We supply replacement body parts for a common pickup. Its cab needs a one-way pressure relief vent, two to a cab, to let air out when the blower runs or a door slams, and to keep out water, dust and fumes the rest of the time.

1. Volume: 100,000 vents a year.
2. It fits from outside into an upright rear wall of 0.8 mm steel. The opening is 186.6 mm wide and 183.6 mm high, with R13 corners. There are no other fixing holes.
3. Free room: 230 x 230 mm over the wall, 30 mm outward from the sheet with the vent fully open, and 25 mm inward.
4. Pass at least 150 l/s at 300 Pa cabin pressure, and start to open by 10 Pa.
5. Close unaided, also with the truck nose-up on a 20% grade. Stay shut against 300 Pa from outside.
6. Rain running down the wall must be kept off the outlet, and water must drain.
7. Service from -40 to +80 C, outdoors.
8. One person pushes it home by hand with no more than 150 N, and can free it from the cabin without breaking it.
9. The truck's splash cover clips on. Positions are from the opening's centre and the sheet's outer face:
   - Top: two tabs 19 mm wide, 50 mm either side, outer faces 99.4 mm up, ends 19.9 mm out.
   - Bottom: two catch edges 12.6 mm wide, 50 mm either side, reaching 103.6 mm down, facing the sheet at 7.4 mm.
   - Sides: one catch edge each, 1 mm up, reaching 96.5 mm across, facing the sheet at 11.6 mm.
10. Mass: 180 g at most.
11. Made cost: $2.50 at most, without tooling.
12. We have sheet-metal presses, welding, die cutting, thermoforming, injection moulding and assembly benches. Suppliers cover tooling, moulded rubber, springs, fasteners, extrusions, foams, adhesives and coatings.

**Design reasoning**

**Getting the air through a shallow box**

I start with the air. At 300 Pa it leaves at √(2 × 300 / 1.2) = 22 m/s. With a discharge coefficient of 0.55, 150 l/s needs 0.15 / (0.55 × 22.4) = 122 cm² of clear window. The opening is 341 cm², so more than a third of it must be open after walls, seats and ribs.

The valve must close without power, so weight has to do it. A sheet hung from its upper edge closes if its seat leans, lower edge outward. A 20% grade takes away 11.3 degrees of that lean, so the seat needs more. I choose 17 degrees, which leaves 5.7 on the hill. At 30 degrees, a 41 mm seat drops 24 mm. With 5 mm of setback and ribs behind it, that needs about 33 mm below the flange's weather face. The brief's 25 mm behind the sheet allows 31.4, counting the sheet, seal and flange.

One large flap is the simplest valve, but at 17 degrees a seat 170 mm long drops 52 mm. Two flaps still drop 26 mm each, which with setback and wall comes to about 33 mm. Three fit inward, but standing square to the wall they reach about 35 mm out from the sheet, against 30 allowed. Four bays at 44 mm pitch reach 25 mm. So there are four flaps on a sawtooth of four seats, with three dividers.

Each window is 172.3 x 27 mm. After ribs, the four give about 160 cm², so 0.55 × 0.016 × 22.4 = 0.197 m³/s.

Rigid louvres would need eight pivots that grit can jam. A rubber sheet is its own hinge. I take EPDM for ozone, weather and cold, 0.8 mm thick. It weighs 0.0008 × 1150 × 9.81 = 9 Pa, of which sin 17° leaves 2.6 Pa to balance. While shut, the air pushes only on the window, so the sheet starts to lift nearer 2.6 × (33² × 178.3) / (29² × 172.3) = 3.5 Pa, or about 4 allowing for the ribs. A 3 mm sheet would need 13 Pa and miss the target.

Outside pressure pushes the sheet into the window. Taking the rubber at 5 MPa, a strip spanning 28 mm would sag more than 10 mm at 300 Pa and pull off its 3 mm land. Seven upright ribs and one long rib cut each window into sixteen cells, at most about 23 x 16 mm. Sag goes with the fourth power of span, so it falls by about nine times even before the uprights help.

**Holding rubber without clamping it**

A clamped sheet puckers and leaks, and a retainer bar adds pieces and labour. The cost aim points to hooks moulded on the frame. Each flap has four slots, 9.4 x 3 mm, which stretch over shoulders 12.4 mm wide and spring back round necks 7.6 mm wide. The flap floats: 0.2 mm under the shoulders and 0.9 mm each way along the slot. A full 300 Pa on a flap is 0.178 × 0.0415 × 300 = 2.2 N, or about 0.6 N a hook.

The shoulders are undercut. Side cores cannot reach sixteen of them between the bays, so the mould comes up through a hole in the seat under each shoulder. That would leak, so the shoulder sits 1.2 mm behind the neck on a short bridge, and the flap's own web covers the hole.

**Keeping rain off**

A collar 12.5 mm high runs along the top as a hood and down both sides. It runs out at the lower corners and is absent along the bottom, so water drains. Each seat slopes outward, and the lower edges of the upper three stand 5 mm further out than the dividers below them.

The collar also carries the cover's two top tabs and a barbed catch on each side. Two clips on the lower rim carry the bottom catch edges. Gussets and short ribs stand along the collar.

**Catching a thin sheet, hot and cold**

With no fixing holes, screws would mean drilling the body. Four latches cut free in the box wall catch behind the sheet instead. The flange is 204 x 198.5 mm and overlaps the opening by 7 to 9 mm. Under it goes a bought self-adhesive EPDM sponge strip, hollow D, 5 x 5 mm and 740 mm long, laid against a ledge. Fitted, it is squeezed to 3.6 mm, or 28%. At 6 N per 100 mm it pushes back with 44 N, 11 N a latch.

The latch arms are 11 mm wide, about 1.3 mm thick beyond a thicker root, and about 16.5 mm long. They root at the cabin end, so the seal's push loads them in compression. A door slam adds 0.0341 × 300 = 10 N over the vent, which makes about 14 N a latch. A uniform arm buckles at π² × 2200 × 2.0 / (4 × 16.5²) = 40 N at room temperature. The barb's face slopes only 5 degrees, so the push still passes outside the middle of the arm's root and holds the barb out.

Centred, each barb catches 2.3 mm. Bending a uniform arm that far strains it by 1.5 × 1.3 × 2.3 / 16.5² = 1.6%; the stiff barb and root shorten the length that bends, so I estimate up to 1.9%. The pocket behind stops the arm at 2.7 mm, where I estimate up to 2.2%. The upper housings stand 2 mm out of the wall to give their arms room to bend.

The frame grows more than steel: 78e-6 × 60 × 183 = 0.86 mm from 20 to 80 C. With a frame moulded 0.4 mm large and an opening 0.2 mm small, 0.5 mm of play on each side would bind. So the box has 0.85 mm at its left and right, where no barb depends on it. Above and below it keeps 0.5 mm, as more would cost the barbs their catch in the cold. That takes the growth at drawn sizes, but a frame moulded 0.4 mm large would bind there at 80 C.

**One moulding, one die, one roll**

At 100,000 a year, a single-cavity mould at about 40 s a shot runs some 1,100 hours, so a second cavity is not needed. The frame is ABS. Talc-filled PP costs less, but shrinks more than ABS's 0.6%, and the long seats must stay flat. Black resin saves painting and slows the damage from light, but ABS still turns brittle outdoors. A weathering test has to show that it lasts; if not, the frame must change to ASA.

The mould asks for walls near 1.8 mm, mostly thinner ribs, and 1 degree of draft on walls. It parts along the flange and steps down the seats. The sprue enters at the middle of the cabin side, and a deep middle rib leads melt to all four bays. Four slides do the side work: upper and lower for latches and clip fronts, left and right for the side catches. Ejectors stay off the seats.

The flaps are 400,000 identical flat pieces. Moulded rubber would allow a shaped edge, but a steel-rule die cuts outline and slots from calendered sheet in one stroke, and that serves the cost aim.

For assembly, the frame lies hooks up and a slotted tool presses each flap past its shoulders. Then the frame is turned over and the strip is laid from the middle of the bottom edge, its ends glued there. Last, the vent stands upright and is blown through: every flap must lift and fall back.

**Against the list**

- Volume: met, on one mould.
- Opening: met at 20 C, with 0.85 mm at the left and right and 0.5 above and below.
- Room: met. It measures 204 x 203.1 mm over the clips, reaches 25 mm outward with flaps lifted 70 degrees, and 20.6 mm inward.
- Flow: 197 l/s estimated, to be tested.
- Opening pressure: about 4 Pa from weight; rubber stiffness, above all at -40 C, is to be tested.
- Closing on the grade: to be tested. The lean leaves only 9 × sin 5.7° = 0.9 Pa to close the flap, so a curled one would leak. The flap's drawing needs a flatness limit, which it doesn't have yet.
- 300 Pa from outside: to be tested.
- Rain and drainage: to be tested.
- Temperature: not met by every frame, and to be tested. At -40 C with the box against one edge, the far barbs catch 0.9 mm. With the frame 0.4 mm small and the opening 0.2 mm large as well, 0.3 mm is left, less than the 0.8 I want. At 80 C a frame 0.4 mm large in an opening 0.2 mm small needs 0.86 + 0.4 + 0.2 = 1.5 mm of play. It has 1.7 across the width, but only 1.0 in height. So before release the box must be 0.7 mm lower, and be sprung central for the cold, which leaves each barb 2.3 − (0.7 + 0.86 + 0.6) / 2 = 1.2 mm. The springs' room by the lowest seat and the push that they add have to be worked out. Creep of the arms and springs at 80 C is open, and has to be worked out from the resin's creep data before the mould is cut. How long the ABS lasts outdoors is to be tested too.
- Push: about 85 N estimated without the centring springs, 44 from the seal and 10 a latch; to be tested. A 150 N hand on the hood's 68 x 1.3 mm lip gives 1.7 MPa.
- Removal: pressing the barbs in frees it, at an estimated 14 to 23 N each. To be tested; an arm held on its stop may keep a slight set.
- Splash cover: tabs and catch edges are at the given positions; the fit is to be tested.
- Mass: met at a design figure of 160 g, of which the flaps are 27 g and the strip 5 g, against 180 g allowed.
- Cost: not costed, so the $2.50 isn't shown. Resin, rubber, strip, machine time and assembly have to be priced. One frame moulding, die-cut flaps, bought strip and no fasteners serve it.

Nothing stops someone fitting the vent upside down. The hood shows which edge is the top. Turned over, the flaps would hang open and let exhaust fumes into the cab. The opening is alike either way up, and the splash cover clips to the vent alone, so neither would refuse it. So the frame carries a moulded arrow with the letters UP, 6 mm high, on the flange under the lowest flap, where it shows from outside. The fitting sheet also has the flaps seen hanging shut before the cover goes on. Both only warn, so this hazard stays open. I need the buyer to say whether the splash cover can be keyed to the body, so that it refuses a vent turned over; there is no answer yet.

The model that follows doesn't have the lower, centred box yet, so please hold the mould for it, and the flap die too, in case the springs need room from the lowest flap.

design.py (build123d, millimetres) builds the pieces and their assembly, and ends with product, the parts list, where each made piece names the folder of its shop programs. Its other words: bodies: what moves as one, the first standing still; joins: how the copies of a body hold; stops: copies that meet at the end of a range; order: each copy with the way it comes from, and how far; show: about six seconds of the product at work; part_of: the larger machine; in_place: wound, tied or threaded where it sits; limbs: a latch, tab or flap that bends as part of its piece; yearly: how many are made in a year; spec: the ratings, loads, sizes and flows of such a product.

FILE: design.py
"""Cabin pressure relief vent: a moulded frame, four rubber flaps and a foam seal.
It lies on its cabin side; in the vehicle +y is up and +z is outside."""

from math import cos, radians, tan

from build123d import *


WALL, RIB, ROOT_R = 1.8, 1.3, 0.5
DRAFT, RIB_DRAFT, SHUT_OFF = 1, 0.5, 3  # degrees on walls, on ribs, and where steel shuts on steel

# Flange; its weather face is the frame's z = 0
FLANGE_W, FLANGE_TOP, FLANGE_BOTTOM, FLANGE_R, FLANGE_T, RIM_R = 204, 98.5, -100, 21, 2, 0.5
EJECTOR_MARKS = [(96.5, 85.5), (98.5, 41), (98.5, -41), (98.5, -82), (81, -95), (25, -95)]
EJECTOR_D, MARK_DEPTH = 4.8, 0.2
DATE_WHEELS, DATE_D = [(-2, -95.5), (5.5, -95.5)], 7
PAD_Y, PAD_PITCH, PAD_L, PAD_H = (93, -95), 27, 7.5, 1

# Raised arrow and the letters UP, for the fitter; each letter's bars are x, y, width, height
UP_AT, UP_H = (-14, -95.5), 0.5
UP_ARROW = [(-5.8, -3), (-4.6, -3), (-4.6, 0.2), (-2.8, 0.2), (-5.2, 3), (-7.6, 0.2), (-5.8, 0.2)]
UP_LETTERS = [(-1.2, -3, 1, 6), (1.6, -3, 1, 6), (-1.2, -3, 3.8, 1),
              (3.8, -3, 1, 6), (3.8, 2, 3.8, 1), (3.8, -0.5, 3.8, 1), (6.6, -0.5, 1, 3.5)]

# Box that goes through the body panel
OPEN_W, OPEN_TOP, OPEN_BOTTOM, OPEN_R, MOUTH_R = 181.3, 86.5, -90.5, 11, 0.8  # the width leaves 0.85 of play at each side
DEPTH, BOX_H = 27, 22  # of the latch housings from the weather face, and of the box under the flange
SPRUE_Y, SPRUE_D, SPRUE_H = -4.5, 3.6, 9

# Bays; places along y count from each seat's outer edge
BAYS, PITCH = 4, 44
SEAT_ANGLE, SEAT_DROP, SEAT_L, STEP_DROP, STEP_R = 17, 5, 41, 10, 1
WINDOW_W, WINDOW_L, WINDOW_Y, WINDOW_R = 172.3, 27, 16.5, 7
GRID_RIBS, GRID_PITCH, GRID_T, GRID_H, LONG_RIB_Y, LONG_RIB_H = 7, 21, 1.6, 4.5, 14, 4

# Flaps and their hooks
FLAP_W, FLAP_L, FLAP_R = 178.3, 41.5, 10
FLAP_T = 0.8  # 1/32 inch sheet; upright, its weight holds it shut up to 2.6 Pa
SLOT_Y, SLOT_W, SLOT_L, SLOT_R, SLOT_WEB = 33.4, 9.4, 3, 0.5, 4  # a slot hangs on the back of its neck, free on the other sides
FLAP_PLAY, FLAP_BEND, FLAP_LIFT = 0.2, 3, 70  # play under the shoulders, bend line from the slots, degrees
HOOK_X, HOOK_Y, HOOK_H, WAIST_H, WAIST_R = (-74, -28, 28, 74), 33.9, 11.2, 6.7, 8
NECK_W, NECK_T, WAIST_W, TIP_W, TIP_T, TIP_Y, TIP_R = 7.6, 1.8, 4.8, 4.2, 1.1, 2, 1.2
SHOULDER_W, SHOULDER_T, SHOULDER_H = 12.4, 1.2, 2.5
LAND = 1.2  # of seat between the open parts of a slot and the hole under its shoulder
NECK_PAD = 0.1  # on the neck's back, where the slot's edge bears and shuts that hole

# Collar and rain hood
COLLAR_H, COLLAR_OUT, FOOT_W, FOOT_H = 12.5, 3.1, 1.6, 0.3
RUN_OUT, RUN_OUT_R = [(-73, COLLAR_H), (-79, 8), (-83, 7.5), (-91, 0.8)], 4  # y, z
HOOD_W, HOOD_Y, HOOD_R, HOOD_BLEND, LIP_W, LIP_H = 168, 97.5, 3.5, 2, 68, 0.6
TAB_W, TAB_Y, TAB_T, TAB_H, TAB_STEP = 19, 98.4, 1.3, 14.3, 7
POST_Y, POST_D, POST_H = 89.7, 5.2, 15.5
EAR_Y, EAR_L = 93.5, 10
CORE_PINS = [(0, POST_Y, 2.4, 16.5), (-86, 96, 1.8, 9), (86, 96, 1.8, 9)]  # x, y, d, depth

# Outlines (outward, z) of the ribs along the collar
GUSSET_Y, GUSSET = (-68.5, -34.5, 34.5, 68.5), [(-1, 0), (6.3, 0), (6, 1), (-0.3, 12), (-1, 12)]
GUIDE_Y, GUIDE = -12, [(-1, 0), (3.3, 0), (3, 10.5), (2, 11.5), (-1, 12)]
CATCH_X, CATCH_W, CATCH_H, CATCH_UNDER, DIMPLE_D = 94.1, 4, 12.8, 6, 1.2  # the splash cover sets the place
CATCH = [(-1.5, 0), (6.1, 0), (6.1, 0.8), (1.4, 0.8), (1.2, CATCH_H), (-1.3, CATCH_H)]
CATCH_HEAD = [(0, CATCH_UNDER), (2.4, CATCH_UNDER + 0.2), (2.3, 10.5), (0.9, CATCH_H), (0, CATCH_H)]
INNER_RIBS = [(-20, RIB, 12), (-14, RIB, 11), (-8, RIB, 8.5), (-4, 8, 3), (1, 4, 12)]  # y from each divider, width, height
HOOD_RIB_X, HOOD_RIB_T = (31, 68.5), 1.4
HOOD_RIB = [(-9, 0), (-1, 0), (-1, COLLAR_H), (-7.8, COLLAR_H), (-8.7, COLLAR_H - 1)]
EAR = [(0, -1), (EAR_L + 0.5, -1), (EAR_L - 1, 5.5), (0, 9.5)]

# Clips on the lower rim, in line with the tabs and the panel latches
LATCH_X = (-50, 50)
CLIP_W, CLIP_H, BAR_BACK, BAR_FRONT, BAR_H, CHEEK_T = 19.4, 11.5, 1.7, 3.3, 2, 1.7
CHEEK = [(-7.5, -FLANGE_T), (2, -FLANGE_T), (BAR_FRONT, CLIP_H), (-1.7, CLIP_H), (-3.2, 1.8), (-7.5, 0.5)]
WEB_Y, WEB = -0.8, [(0, -1), (6.5, -1), (6.5, 0.5), (3.3, 2.5), (2.8, 11), (0, 11)]
TONGUE_W, TONGUE_Z, TONGUE_TIP, TONGUE_HOLLOW = 12.6, 1.8, [(4.6, 1.8), (4.6, 2.8)], (3, 4.3)

# Panel latches, cut free in the fronts of their housings, and the pockets that they bend into
BLOCK_W, BLOCK_DROP, BLOCK_R, BLOCK_RIB_PITCH, BLOCK_RIB = 19, 4.2, 1.2, 10, (1, 0.7)
BLOCK_OUT = 2.8
HOUSING_W, HOUSING_L, LEAD_L, LEAD_IN = 21, 7.4, 2, 0.7
TOP_OUT = 2  # the upper housings stand out of the wall, for room to bend
ARM_W, ARM_T, ARM_ROOT, ARM_BLEND, FRONT_W, SLIT, SLIT_R = 11, 1.2, 4.2, 4, 16, 1, 1.2
ROOT_T, POCKET_W, POCKET_L, ARM_BEND = 2, 16.4, 3.1, 9.5  # the pocket's back stops the arm after so many degrees
PANEL_T, PANEL_PLAY = 0.8, 0.5  # the vehicle's sheet, and its hole's play above and below the box, which takes the growth to 80 C at drawn sizes
BARB, RAMP_L, BARB_LAND, HOLLOW_W = 2.8, 7, 0.6, 3.4  # it catches by 2.3, and by 0.9 off centre at -40 C
BARB_ANGLE = 5  # the panel's push passes outside the arm's root, and so holds the barb out

# Seal, and the ledge under the flange that it is laid against
SEAL_W, SEAL_T, SEAL_WALL, SEAL_R = 5, 5, 1, 16
SEAL_FITTED = 3.6  # squeezed by 28% on the panel, it pushes back with 11 N a latch
LEDGE_W, LEDGE_H = 1.7, 1

LEAN, SLOPE = tan(radians(DRAFT)), tan(radians(SEAT_ANGLE))
EDGES = [PITCH * (1 - bay) for bay in range(BAYS)]
OPEN_L, OPEN_Y = OPEN_TOP - OPEN_BOTTOM, (OPEN_TOP + OPEN_BOTTOM) / 2
BOX_L, BOX_Y, BOX_Z = OPEN_L + 2 * WALL + TOP_OUT, OPEN_Y + TOP_OUT / 2, -FLANGE_T - BOX_H
HOUSING_H = DEPTH - FLANGE_T
BARB_SLOPE = tan(radians(BARB_ANGLE))
ARM_TOP = HOUSING_H - SEAL_FITTED - PANEL_T + (HOUSING_H * LEAN + PANEL_PLAY) * BARB_SLOPE
ARM_FACE = ARM_T - ROOT_T
POCKET_ROOF = Plane((0, -RIB, ARM_TOP + SLIT), z_dir=(0, -SLOPE, 1))  # it slopes like the seat over the lower pockets
LATCHES = [Pos(0, BOX_Y) * Rot(Z=turn) * Pos(x, BOX_L / 2 - HOUSING_H * LEAN, -DEPTH) for turn in (0, 180) for x in LATCH_X]
CLIPS = [Pos(x, FLANGE_BOTTOM) * Rot(Z=180) for x in LATCH_X]
CATCHES = [Rot(Z=turn) * Pos(CATCH_X, 0) for turn in (0, 180)]
FROM_TOP, FROM_BOTTOM = (Align.CENTER, Align.MAX), (Align.CENTER, Align.MIN)


def seat_z(y):
    """Height of a seat at y from its outer edge."""
    return -SEAT_DROP - y * SLOPE


SHOULDER_Y, BRIDGE_W = NECK_T / 2 + LAND + SHOULDER_T / 2, NECK_W - 2 * LAND
SHOULDER_Z = seat_z(HOOK_Y + NECK_T / 2) + FLAP_T / cos(radians(SEAT_ANGLE)) + FLAP_PLAY
HOOKS = [Pos(x, edge + HOOK_Y, SHOULDER_Z) for edge in EDGES for x in HOOK_X]
FLAPS = [Pos(0, edge + SLOT_Y, DEPTH + seat_z(SLOT_Y)) * Rot(X=-SEAT_ANGLE) for edge in EDGES]


def both_sides(half):
    """These points and their mirror images across x = 0."""
    return half + [(-x, z) for x, z in reversed(half)]


def sunk(sketch, top, depth, draft=DRAFT):
    """A sketch taken down from z = top, narrowing by its draft."""
    with BuildPart() as part:
        extrude(sketch, amount=depth, taper=draft)
    return Pos(Z=top) * part.part.mirror(Plane.XY)


def rib(outline, thick=RIB):
    """A drafted rib with this outline in x and z."""
    with BuildPart() as part:
        with BuildSketch(Plane.XZ):
            Polygon(*outline, align=None)
        extrude(amount=thick, both=True)
        with BuildSketch(Plane.XY.offset(-FLANGE_T)):
            Rectangle(FLANGE_W, thick)
        extrude(amount=DEPTH, taper=RIB_DRAFT, mode=Mode.INTERSECT)
    return part.part


def rim(inset=0):
    """Outline of the flange."""
    with BuildSketch() as outline, Locations((0, FLANGE_TOP - inset)):
        RectangleRounded(FLANGE_W - 2 * inset, FLANGE_TOP - FLANGE_BOTTOM - 2 * inset, FLANGE_R - inset, align=FROM_TOP)
    return outline.sketch


def opening(grow=0):
    """Outline of the box's inside."""
    with BuildSketch() as outline, Locations((0, OPEN_Y)):
        RectangleRounded(OPEN_W + 2 * grow, OPEN_L + 2 * grow, OPEN_R + grow)
    return outline.sketch


def ledge(grow=0):
    """Outline of the ledge, which is the seal's inside."""
    with BuildSketch() as outline, Locations((0, BOX_Y)):
        RectangleRounded(OPEN_W + 2 * (WALL + LEDGE_W + grow), BOX_L + 2 * (LEDGE_W + grow), SEAL_R + grow)
    return outline.sketch


def sawtooth():
    """Section (y, z) of the air over the four seats and the three stepped dividers."""
    start, end, lean = OPEN_BOTTOM - WALL, OPEN_TOP + WALL, STEP_DROP * LEAN
    points = [(start, WALL), (start, seat_z(start - EDGES[-1]))]
    for edge in EDGES[:0:-1]:
        points += [(edge + SEAT_L, seat_z(SEAT_L)), (edge + SEAT_L + lean, -STEP_DROP),
                   (edge + PITCH - lean, -STEP_DROP), (edge + PITCH, -SEAT_DROP)]
    with BuildSketch() as section:
        Polygon(*points, (end, seat_z(end - EDGES[0])), (end, WALL), align=None)
        fillet(section.vertices().filter_by_position(Axis.Y, seat_z(SEAT_L) - 0.1, 0.1 - STEP_DROP), STEP_R)
    return section.sketch


def weather_room():
    """The four bays that the flaps lie in."""
    with BuildPart() as room:
        with BuildSketch(Plane.YZ):
            add(sawtooth())
        extrude(amount=OPEN_W, both=True)
        add(sunk(opening(), 0, DEPTH), mode=Mode.INTERSECT)
    return room.part


def cabin_room():
    """The box cored out from behind, to one wall under the seats, with a window through each seat."""
    with BuildPart() as room:
        extrude(Pos(Z=BOX_Z) * opening(), amount=BOX_H, taper=DRAFT)
        with BuildSketch(Plane.YZ):
            add(sawtooth())
            offset(amount=WALL)
        extrude(amount=OPEN_W, both=True, mode=Mode.SUBTRACT)
        with BuildSketch(Plane.XY.offset(BOX_Z)), Locations(*[(0, edge + WINDOW_Y) for edge in EDGES]):
            RectangleRounded(WINDOW_W, WINDOW_L, WINDOW_R)
        extrude(amount=BOX_H, taper=DRAFT)
    return room.part


def grid():
    """Shallow ribs that follow the seats and carry the flaps against outside pressure.
    The middle one is deep, and leads the melt from the sprue's boss to all four bays."""
    with BuildSketch() as upright, Locations((0, OPEN_Y)), GridLocations(GRID_PITCH, 0, GRID_RIBS, 1):
        Rectangle(GRID_T, OPEN_L + WALL)
    with BuildSketch() as middle, Locations((0, OPEN_Y)):
        Rectangle(WALL, OPEN_L + WALL)
    with BuildSketch() as across, Locations(*[(0, edge + LONG_RIB_Y) for edge in EDGES]):
        Rectangle(OPEN_W + WALL, RIB)
    with BuildPart() as part:
        with BuildSketch(Plane.YZ):
            add(sawtooth())
            offset(amount=GRID_H)
        extrude(amount=OPEN_W, both=True)
        add(sunk(upright.sketch, -FLANGE_T, BOX_H), mode=Mode.INTERSECT)
        add(sunk(middle.sketch, -FLANGE_T, BOX_H))
        add(sunk(across.sketch, seat_z(LONG_RIB_Y - RIB), LONG_RIB_H))
        with Locations((0, SPRUE_Y, SPRUE_H / 2 - DEPTH)):
            Cone(SPRUE_D / 2, SPRUE_D / 2 + SPRUE_H * LEAN, SPRUE_H)
    return part.part


def hook():
    """A tapered tongue on a neck; a bridge carries its shoulder plate over the flap's web, one land behind the neck."""
    back = SHOULDER_Y + SHOULDER_T / 3
    with BuildPart() as part:
        with BuildSketch(Plane.XZ) as front:
            Polygon(*both_sides([(NECK_W / 2, -WALL), (NECK_W / 2, 0), (WAIST_W / 2, WAIST_H), (TIP_W / 2, HOOK_H)]), align=None)
            fillet(front.vertices().group_by(Axis.Y)[-2], WAIST_R)
            fillet(front.vertices().group_by(Axis.Y)[-1], TIP_R)
        extrude(amount=NECK_W, both=True)
        with BuildSketch(Plane.YZ):
            Polygon((-NECK_T / 2, 0), (-NECK_T / 2, -WALL), (back + WAIST_H * LEAN, -WALL), (back, WAIST_H),
                    (TIP_Y + TIP_T / 2, HOOK_H), (TIP_Y - TIP_T / 2, HOOK_H), align=None)
        extrude(amount=NECK_W, both=True, mode=Mode.INTERSECT)
        with BuildSketch(Plane.XY.offset(-WALL)), Locations((0, NECK_T / 2)), GridLocations(BRIDGE_W + NECK_W, 0, 2, 1):
            Rectangle(NECK_W, NECK_W, align=FROM_BOTTOM)
        extrude(amount=HOOK_H, taper=-RIB_DRAFT, mode=Mode.SUBTRACT)
        with Locations((0, SHOULDER_Y)):
            add(rib(both_sides([(SHOULDER_W / 2, -WALL), (SHOULDER_W / 2 - WALL * LEAN, SHOULDER_H), (TIP_W / 2, WAIST_H)]), SHOULDER_T))
    return part.part


def shoulder_hole():
    """Where the mould reaches through the seat, to form the underside of bridge and shoulder plate parallel to it.
    The flap's web laps this hole all round, and its edge hangs against the neck."""
    with BuildSketch() as outline, Locations((0, SHOULDER_Y)):
        Rectangle(SHOULDER_W, SHOULDER_T)
        Rectangle(BRIDGE_W, SHOULDER_Y - NECK_T / 2 - NECK_PAD, align=FROM_TOP)
    with BuildPart() as hole:
        add(sunk(outline.sketch, 0, 3 * WALL, -SHUT_OFF))
        split(bisect_by=Plane((0, NECK_T / 2, 0), z_dir=(0, SLOPE, 1)), keep=Keep.BOTTOM)
    return hole.part


def blocks():
    """Two ribbed steps inside the top wall, which close the upper latch pockets off from the weather."""
    foot = seat_z(OPEN_TOP + WALL - EDGES[0])
    with BuildPart() as part:
        with BuildSketch(Plane.XY.offset(foot)), Locations(*[(x, OPEN_TOP - BLOCK_OUT) for x in LATCH_X]):
            RectangleRounded(BLOCK_W, BLOCK_OUT + BLOCK_R, BLOCK_R, align=FROM_BOTTOM)
            with GridLocations(BLOCK_RIB_PITCH, 0, 2, 1):
                Rectangle(*BLOCK_RIB)
        extrude(amount=-BLOCK_DROP - foot, taper=RIB_DRAFT)
    return part.part


def housing():
    """The block that a latch is cut from, with a lead-in; the origin of it and of the latch is on its outer rear edge."""
    with BuildSketch() as outline, Locations((0, HOUSING_H * LEAN)):
        Rectangle(HOUSING_W, HOUSING_L, align=FROM_TOP)
    with BuildPart() as part:
        add(sunk(outline.sketch, HOUSING_H, HOUSING_H))
        split(bisect_by=Plane((0, 0, LEAD_L), z_dir=(0, -LEAD_L, LEAD_IN)))
    return part.part


def latch_pocket():
    """The room behind a latch's arm, open to the cabin."""
    with BuildPart() as pocket:
        with BuildSketch(), Locations((0, -ROOT_T)):
            Rectangle(POCKET_W, POCKET_L, align=FROM_TOP)
        extrude(amount=HOUSING_H, taper=RIB_DRAFT)
        split(bisect_by=POCKET_ROOF, keep=Keep.BOTTOM)
    return pocket.part


def latch_slits():
    """The round-ended slits that free the arm on three sides, and the relief that thins it from its root."""
    with BuildPart() as slits:
        with BuildSketch(Plane.XZ) as outline, Locations((0, ARM_ROOT)):
            Rectangle(FRONT_W, ARM_TOP - ARM_ROOT + SLIT, align=FROM_BOTTOM)
            Rectangle(ARM_W, ARM_TOP - ARM_ROOT, align=FROM_BOTTOM, mode=Mode.SUBTRACT)
            fillet(outline.vertices().group_by(Axis.Y)[0], SLIT_R)
        extrude(amount=POCKET_L, both=True)
        with BuildSketch(Plane.YZ):
            Polygon((WALL, ARM_ROOT), (WALL, ARM_TOP), (ARM_FACE, ARM_TOP), (ARM_FACE, ARM_ROOT + ARM_BLEND),
                    (ARM_ROOT * LEAN, ARM_ROOT), align=None)
        extrude(amount=ARM_W / 2 + SLIT_R, both=True)
        split(bisect_by=POCKET_ROOF, keep=Keep.BOTTOM)
    return slits.part


def barb():
    """The ribbed ramp on a latch's arm, which leads it in and takes a thumb; its end bears on the back of the panel."""
    proud = HOUSING_H * LEAN + BARB
    tip = ARM_TOP - proud * BARB_SLOPE
    with BuildPart() as part:
        with BuildSketch(Plane.YZ):
            Polygon((ARM_FACE, ARM_TOP - RAMP_L), (proud, tip - BARB_LAND), (proud, tip), (0, ARM_TOP), (ARM_FACE, ARM_TOP), align=None)
        extrude(amount=ARM_W / 2, both=True)
        with BuildSketch(Plane.XZ), Locations((0, ARM_TOP - WALL)), GridLocations(HOLLOW_W + RIB, 0, 2, 1):
            Rectangle(HOLLOW_W, RAMP_L, align=FROM_TOP)
        extrude(amount=-proud, mode=Mode.SUBTRACT)
    return part.part


def collar():
    """The wall round three sides, which swells into the hood at the top and runs out at the lower corners."""
    with BuildSketch() as outline:
        add(opening(COLLAR_OUT))
        with Locations((0, HOOD_Y)):
            RectangleRounded(HOOD_W, HOOD_Y, HOOD_R, align=FROM_TOP)
        fillet(outline.vertices().filter_by_position(Axis.Y, OPEN_TOP, OPEN_TOP + COLLAR_OUT), HOOD_BLEND)
    with BuildSketch() as inside:
        add(outline.sketch)
        offset(amount=COLLAR_H * LEAN - WALL)
    with BuildSketch() as recess, Locations(*[(x, TAB_Y - TAB_T) for x in LATCH_X]):
        Rectangle(TAB_W, 2 * WALL, align=FROM_TOP)
    with BuildPart() as wall:
        extrude(outline.sketch, amount=COLLAR_H, taper=DRAFT)
        extrude(opening(COLLAR_OUT + FOOT_W), amount=FOOT_H)
        add(sunk(inside.sketch, COLLAR_H, COLLAR_H), mode=Mode.SUBTRACT)
        with BuildSketch(Plane.YZ) as run_out:
            Polygon(*RUN_OUT, (RUN_OUT[-1][0], 0), (FLANGE_BOTTOM, 0), (FLANGE_BOTTOM, POST_H), (RUN_OUT[0][0], POST_H), align=None)
            fillet(run_out.vertices().filter_by_position(Axis.Y, 1, COLLAR_H - 1), RUN_OUT_R)
        extrude(amount=FLANGE_W, both=True, mode=Mode.SUBTRACT)

        # Raised lip and two set-back tabs on the hood
        with BuildSketch(Plane.XY.offset(COLLAR_H)), Locations((0, HOOD_Y - WALL / 2)):
            Rectangle(LIP_W, RIB)
        extrude(amount=LIP_H)
        with BuildSketch(Plane.XY.offset(-RIM_R)), Locations(*[(x, TAB_Y) for x in LATCH_X]):
            Rectangle(TAB_W, WALL, align=FROM_TOP)
        extrude(amount=TAB_H + RIM_R, taper=RIB_DRAFT)
        add(sunk(recess.sketch, TAB_H, TAB_H - TAB_STEP, RIB_DRAFT), mode=Mode.SUBTRACT)
    return wall.part


def ear():
    """The sloping corner piece between the hood and the flange's rim."""
    x = HOOD_W / 2 - WALL / 2
    with BuildPart() as part:
        with BuildSketch(Plane.XY.offset(-RIM_R)):
            add(rim(FLANGE_TOP - TAB_Y))
            with Locations((x, EAR_Y)):
                Rectangle(EAR_L, FLANGE_R, align=Align.MIN, mode=Mode.INTERSECT)
        extrude(amount=COLLAR_H, taper=DRAFT)
        with BuildSketch(Plane.XZ), Locations((x, 0)):
            Polygon(*EAR, align=None)
        extrude(amount=-FLANGE_W, mode=Mode.INTERSECT)
    return part.part

def collar_ribs():
    """Gussets, guide, inner ribs, hood ribs and ear, on both sides."""
    x = OPEN_W / 2 + COLLAR_OUT
    with BuildPart() as ribs:
        with Locations(*[(x, y) for y in GUSSET_Y]):
            add(rib(GUSSET))
        with Locations((x, GUIDE_Y)):
            add(rib(GUIDE, WALL))
        for y, width, height in INNER_RIBS:
            with Locations(*[(OPEN_W / 2, edge + y) for edge in EDGES[:-1]]):
                add(rib([(0, -MOUTH_R), (WALL, -MOUTH_R), (WALL, height), (MOUTH_R, height), (COLLAR_H * LEAN, height - 1)], width))
        with Locations(*[Pos(at, HOOD_Y) * Rot(Z=90) for at in HOOD_RIB_X]):
            add(rib(HOOD_RIB, HOOD_RIB_T))
        add(ear())
        mirror(about=Plane.YZ)
    return ribs.part


def catch():
    """A dimpled post on the collar, whose barbed head overhangs a pad on the flange."""
    with BuildPart() as part:
        add([rib(CATCH, CATCH_W), rib(CATCH_HEAD, CATCH_W - RIB)])
        with Locations((DIMPLE_D / 4, 0, CATCH_H)):
            Hole(DIMPLE_D / 2, 2 * MARK_DEPTH)
    return part.part


def post():
    """The round post on the flange, tied to the hood by a web."""
    with BuildPart() as part:
        Cone(POST_D / 2, POST_D / 2 - POST_H * LEAN, POST_H, align=(Align.CENTER, *FROM_BOTTOM))
        fillet(part.edges().sort_by(Axis.Z)[-1], RIM_R)
        reach = HOOD_Y - POST_Y - WALL / 2
        with Locations(Rot(Z=90)):
            add(rib([(0, 0), (reach, 0), (reach, COLLAR_H), (0, COLLAR_H)]))
    return Pos(0, POST_Y) * part.part

def core_pins():
    """Blind holes from under the flange, which keep the post and the ears from sinking."""
    with BuildPart() as pins:
        for x, y, d, depth in CORE_PINS:
            with BuildSketch(Plane.XY.offset(-FLANGE_T - LEDGE_H)), Locations((x, y)):
                Circle(d / 2)
            extrude(amount=depth, taper=DRAFT)
    return pins.part


def clip():
    """A bar on two cheeks outside the flange's rim (y = 0), from which a barbed tongue hangs."""
    under = CLIP_H - BAR_H
    top, middle, tip = [(BAR_BACK + z * LEAN, z) for z in (CLIP_H, under, TONGUE_Z)]
    with BuildPart() as part:
        with Locations(Pos(CLIP_W / 2, 0) * Rot(Z=90)):
            add(rib(CHEEK, CHEEK_T))
        with Locations((CLIP_W / 2, WEB_Y)):
            add(rib(WEB))
        with BuildSketch(Plane.YZ):
            Polygon(top, middle, (BAR_FRONT, under), (BAR_FRONT, CLIP_H), align=None)
        extrude(amount=CLIP_W / 2)
        with BuildSketch(Plane.YZ):
            Polygon(middle, tip, *TONGUE_TIP, TONGUE_HOLLOW, (TONGUE_HOLLOW[0], under), align=None)
        extrude(amount=TONGUE_W / 2)
        with BuildSketch(Plane.YZ.offset(TONGUE_W / 2)):
            Polygon(middle, tip, *TONGUE_TIP, (BAR_FRONT, under), align=None)
        extrude(amount=-RIB)
        mirror(about=Plane.YZ)
    return part.part


def up_mark():
    """The raised arrow and letters on the flange's lower band, which show from outside."""
    with BuildPart() as part:
        with BuildSketch(), Locations(UP_AT):
            Polygon(*UP_ARROW, align=None)
            for x, y, width, height in UP_LETTERS:
                with Locations((x, y)):
                    Rectangle(width, height, align=Align.MIN)
        extrude(amount=UP_H)
    return part.part


def make_frame():
    with BuildPart() as frame:
        # Flange, with its tool marks and rest pads
        extrude(rim(), amount=-FLANGE_T)
        fillet(frame.edges().group_by(Axis.Z)[-1], RIM_R)
        with Locations(*both_sides(EJECTOR_MARKS)):
            Hole(EJECTOR_D / 2, MARK_DEPTH)
        with Locations(*DATE_WHEELS):
            CounterBoreHole(DATE_D / 4, DATE_D / 2, MARK_DEPTH, 2 * MARK_DEPTH)
        with BuildSketch(), Locations(*[(x, y) for x in LATCH_X for y in PAD_Y]), GridLocations(PAD_PITCH, 0, 2, 1):
            Rectangle(PAD_L, RIB)
        extrude(amount=PAD_H, taper=DRAFT)

        # Box with the seal's ledge, seats, windows, grid and latch housings
        add([sunk(ledge(), -FLANGE_T, LEDGE_H), sunk(opening(WALL), -FLANGE_T, BOX_H)])
        fillet(frame.faces().filter_by(Plane.XY).sort_by(Axis.Z)[1].inner_wires()[0].edges(), ROOT_R)
        add(cabin_room(), mode=Mode.SUBTRACT)
        add([grid(), *[place * housing() for place in LATCHES]])
        add(weather_room(), mode=Mode.SUBTRACT)
        weather_face = frame.faces().filter_by(Plane.XY).group_by(Axis.Z)[-2][0]
        fillet(weather_face.inner_wires().sort_by(SortBy.LENGTH)[-1].edges(), MOUTH_R)

        # Panel latches; the upper housings are cored back to the wall over their arms
        add(blocks())
        with BuildSketch(Plane.XY.offset(-FLANGE_T - LEDGE_H)), Locations(*[(x, OPEN_TOP + WALL) for x in LATCH_X]):
            Rectangle(FRONT_W, TOP_OUT, align=FROM_BOTTOM)
        extrude(amount=LEDGE_H - SEAL_FITTED, mode=Mode.SUBTRACT)
        with Locations(*LATCHES):
            add(latch_pocket() + latch_slits(), mode=Mode.SUBTRACT)
            add(barb())

        # Weather side: collar, ribs, post, UP mark, catches and clips
        add([collar(), collar_ribs(), post(), up_mark(), *[place * catch() for place in CATCHES], *[place * clip() for place in CLIPS]])
        add(core_pins(), mode=Mode.SUBTRACT)

        # Hooks for the flaps
        with Locations(*HOOKS):
            add(hook())
            add(shoulder_hole(), mode=Mode.SUBTRACT)
    return frame.part


def make_flap():
    """Flat, with its four slots along the x axis."""
    with BuildPart() as flap:
        with BuildSketch():
            with Locations((0, SLOT_L / 2 + SLOT_WEB)):
                RectangleRounded(FLAP_W, FLAP_L, FLAP_R, align=FROM_TOP)
            with Locations(*[(x, 0) for x in HOOK_X]):
                RectangleRounded(SLOT_W, SLOT_L, SLOT_R, mode=Mode.SUBTRACT)
        extrude(amount=FLAP_T)
    return flap.part


def make_seal():
    """A hollow D-section strip of sponge, as thick as before fitting, stuck round the ledge; its ends are glued together at the bottom."""
    with BuildPart() as seal:
        with BuildSketch(Plane.XZ.offset(-BOX_Y)), Locations((OPEN_W / 2 + WALL + LEDGE_W + SEAL_W / 2, SEAL_W / 2)):
            Circle(SEAL_W / 2)
            Rectangle(SEAL_W, SEAL_T - SEAL_W / 2, align=FROM_BOTTOM)
            Circle(SEAL_W / 2 - SEAL_WALL, mode=Mode.SUBTRACT)
        sweep(path=ledge(SEAL_W / 2).wire())
    return seal.part


if __name__ == "__main__":
    flap = make_flap()
    assembly = Compound(children=[
        Pos(Z=DEPTH) * make_frame(),  # Frame-1
        *[place * flap for place in FLAPS],  # Flap
        Pos(Z=DEPTH - FLANGE_T - SEAL_T) * make_seal(),  # Seal-1
    ])

NUMBERS = range(1, BAYS + 1)
ARM = Pos(0, SLIT / 2, ARM_ROOT) * Box(ARM_W + 2 * SLIT_R, 2 * POCKET_L, ARM_TOP - ARM_ROOT + SLIT / 4, align=(Align.CENTER, *FROM_BOTTOM))
product = {
    "name": "Cabin pressure relief vent",
    "yearly": 100000,
    "part_of": "vehicle body",
    "pieces": {
        "Frame": {"folder": "frame", "material": "ABS", "finish": "black plastic"},
        "Flap": {"folder": "flap", "material": "rubber EPDM", "finish": "light grey rubber"},
        "Seal": {"bought": "self-adhesive EPDM sponge strip, hollow D 5 x 5, 6 N per 100 mm at 30%, 740 long",
                 "material": "foam", "finish": "black foam", "grams": 5},
    },
    "bodies": {"frame": ["Frame-1"]},
    "joins": [
        *[[f"Flap-{n}", "Frame-1", "snap"] for n in NUMBERS],  # the slots stretch over rigid hooks, like buttonholes
        ["Seal-1", "Frame-1", "glue"],  # by the strip's own adhesive backing
    ],
    "limbs": [
        # Cabin air lifts a flap until it lies along the stream, and weight and spring bring it back.
        *[{"name": f"flap {n}", "of": f"Flap-{n}", "box": [[-FLAP_W, -FLAP_L, -1], [FLAP_W, -FLAP_BEND, 1]],
           "at": list((place * Pos(0, -FLAP_BEND, FLAP_T)).position), "axis": [-1, 0, 0], "range": [0, FLAP_LIFT]}
          for n, place in enumerate(FLAPS, 1)],
        # The edge of the panel's hole bends each latch in by 2.3, with 7 N, and the barb springs out behind the sheet.
        # To free the vent, a thumb or a trim blade presses it in by up to 2.7, on to its stop.
        *[{"name": f"latch {n}", "of": "Frame-1", "box": [list(box.min), list(box.max)],
           "at": list((Pos(Z=DEPTH) * place * Pos(0, -ROOT_T / 2, ARM_ROOT)).position), "axis": list(place.x_axis.direction), "range": [0, ARM_BEND]}
          for n, place in enumerate(LATCHES, 1) for box in [(place * ARM).bounding_box()]],
    ],
    "stops": [
        *[{"joint": f"flap {n}", "at": 0, "between": [f"flap {n}", "Frame-1"]} for n in NUMBERS],
        *[{"joint": f"latch {n}", "at": ARM_BEND, "between": [f"latch {n}", "Frame-1"]} for n, _ in enumerate(LATCHES, 1)],
    ],
    "order": [
        {"put": ["Frame-1"]},
        *[{"put": [f"Flap-{n}"], "from": [0, 0, 1], "travel": 40} for n in NUMBERS],
        {"put": ["Seal-1"], "in_place": "wound"},  # laid round the ledge from the roll
    ],
    "show": [{"move": {f"flap {n}": lift for n in NUMBERS}, "seconds": seconds}
             for lift, seconds in ((20, 1.5), (0, 1.5), (FLAP_LIFT, 1), (0, 2))],
    "spec": {
        "grams": 160,
        "loads": [{"on": "Frame-1", "newtons": 150, "way": [0, 0, -1], "at": [0, HOOD_Y - WALL / 2, DEPTH + COLLAR_H]}],  # a hand pushes it home
        # A door's slam gives 300 Pa, at which the 160 cm2 of the windows pass about 200 l/s.
        # Each window is a grid of 16 cells; the bore is the height of the smallest
        "flows": [{"of": "air", "bar": 0.003, "bore": 10,
                   "in": [GRID_PITCH / 2, edge + LONG_RIB_Y / 2, DEPTH - STEP_DROP], "out": [GRID_PITCH / 2, edge + LONG_RIB_Y / 2, DEPTH - FLANGE_T],
                   "open": {f"flap {n}": FLAP_LIFT}, "shut": {f"flap {n}": 0}} for n, edge in zip(NUMBERS, EDGES)],
    },
}
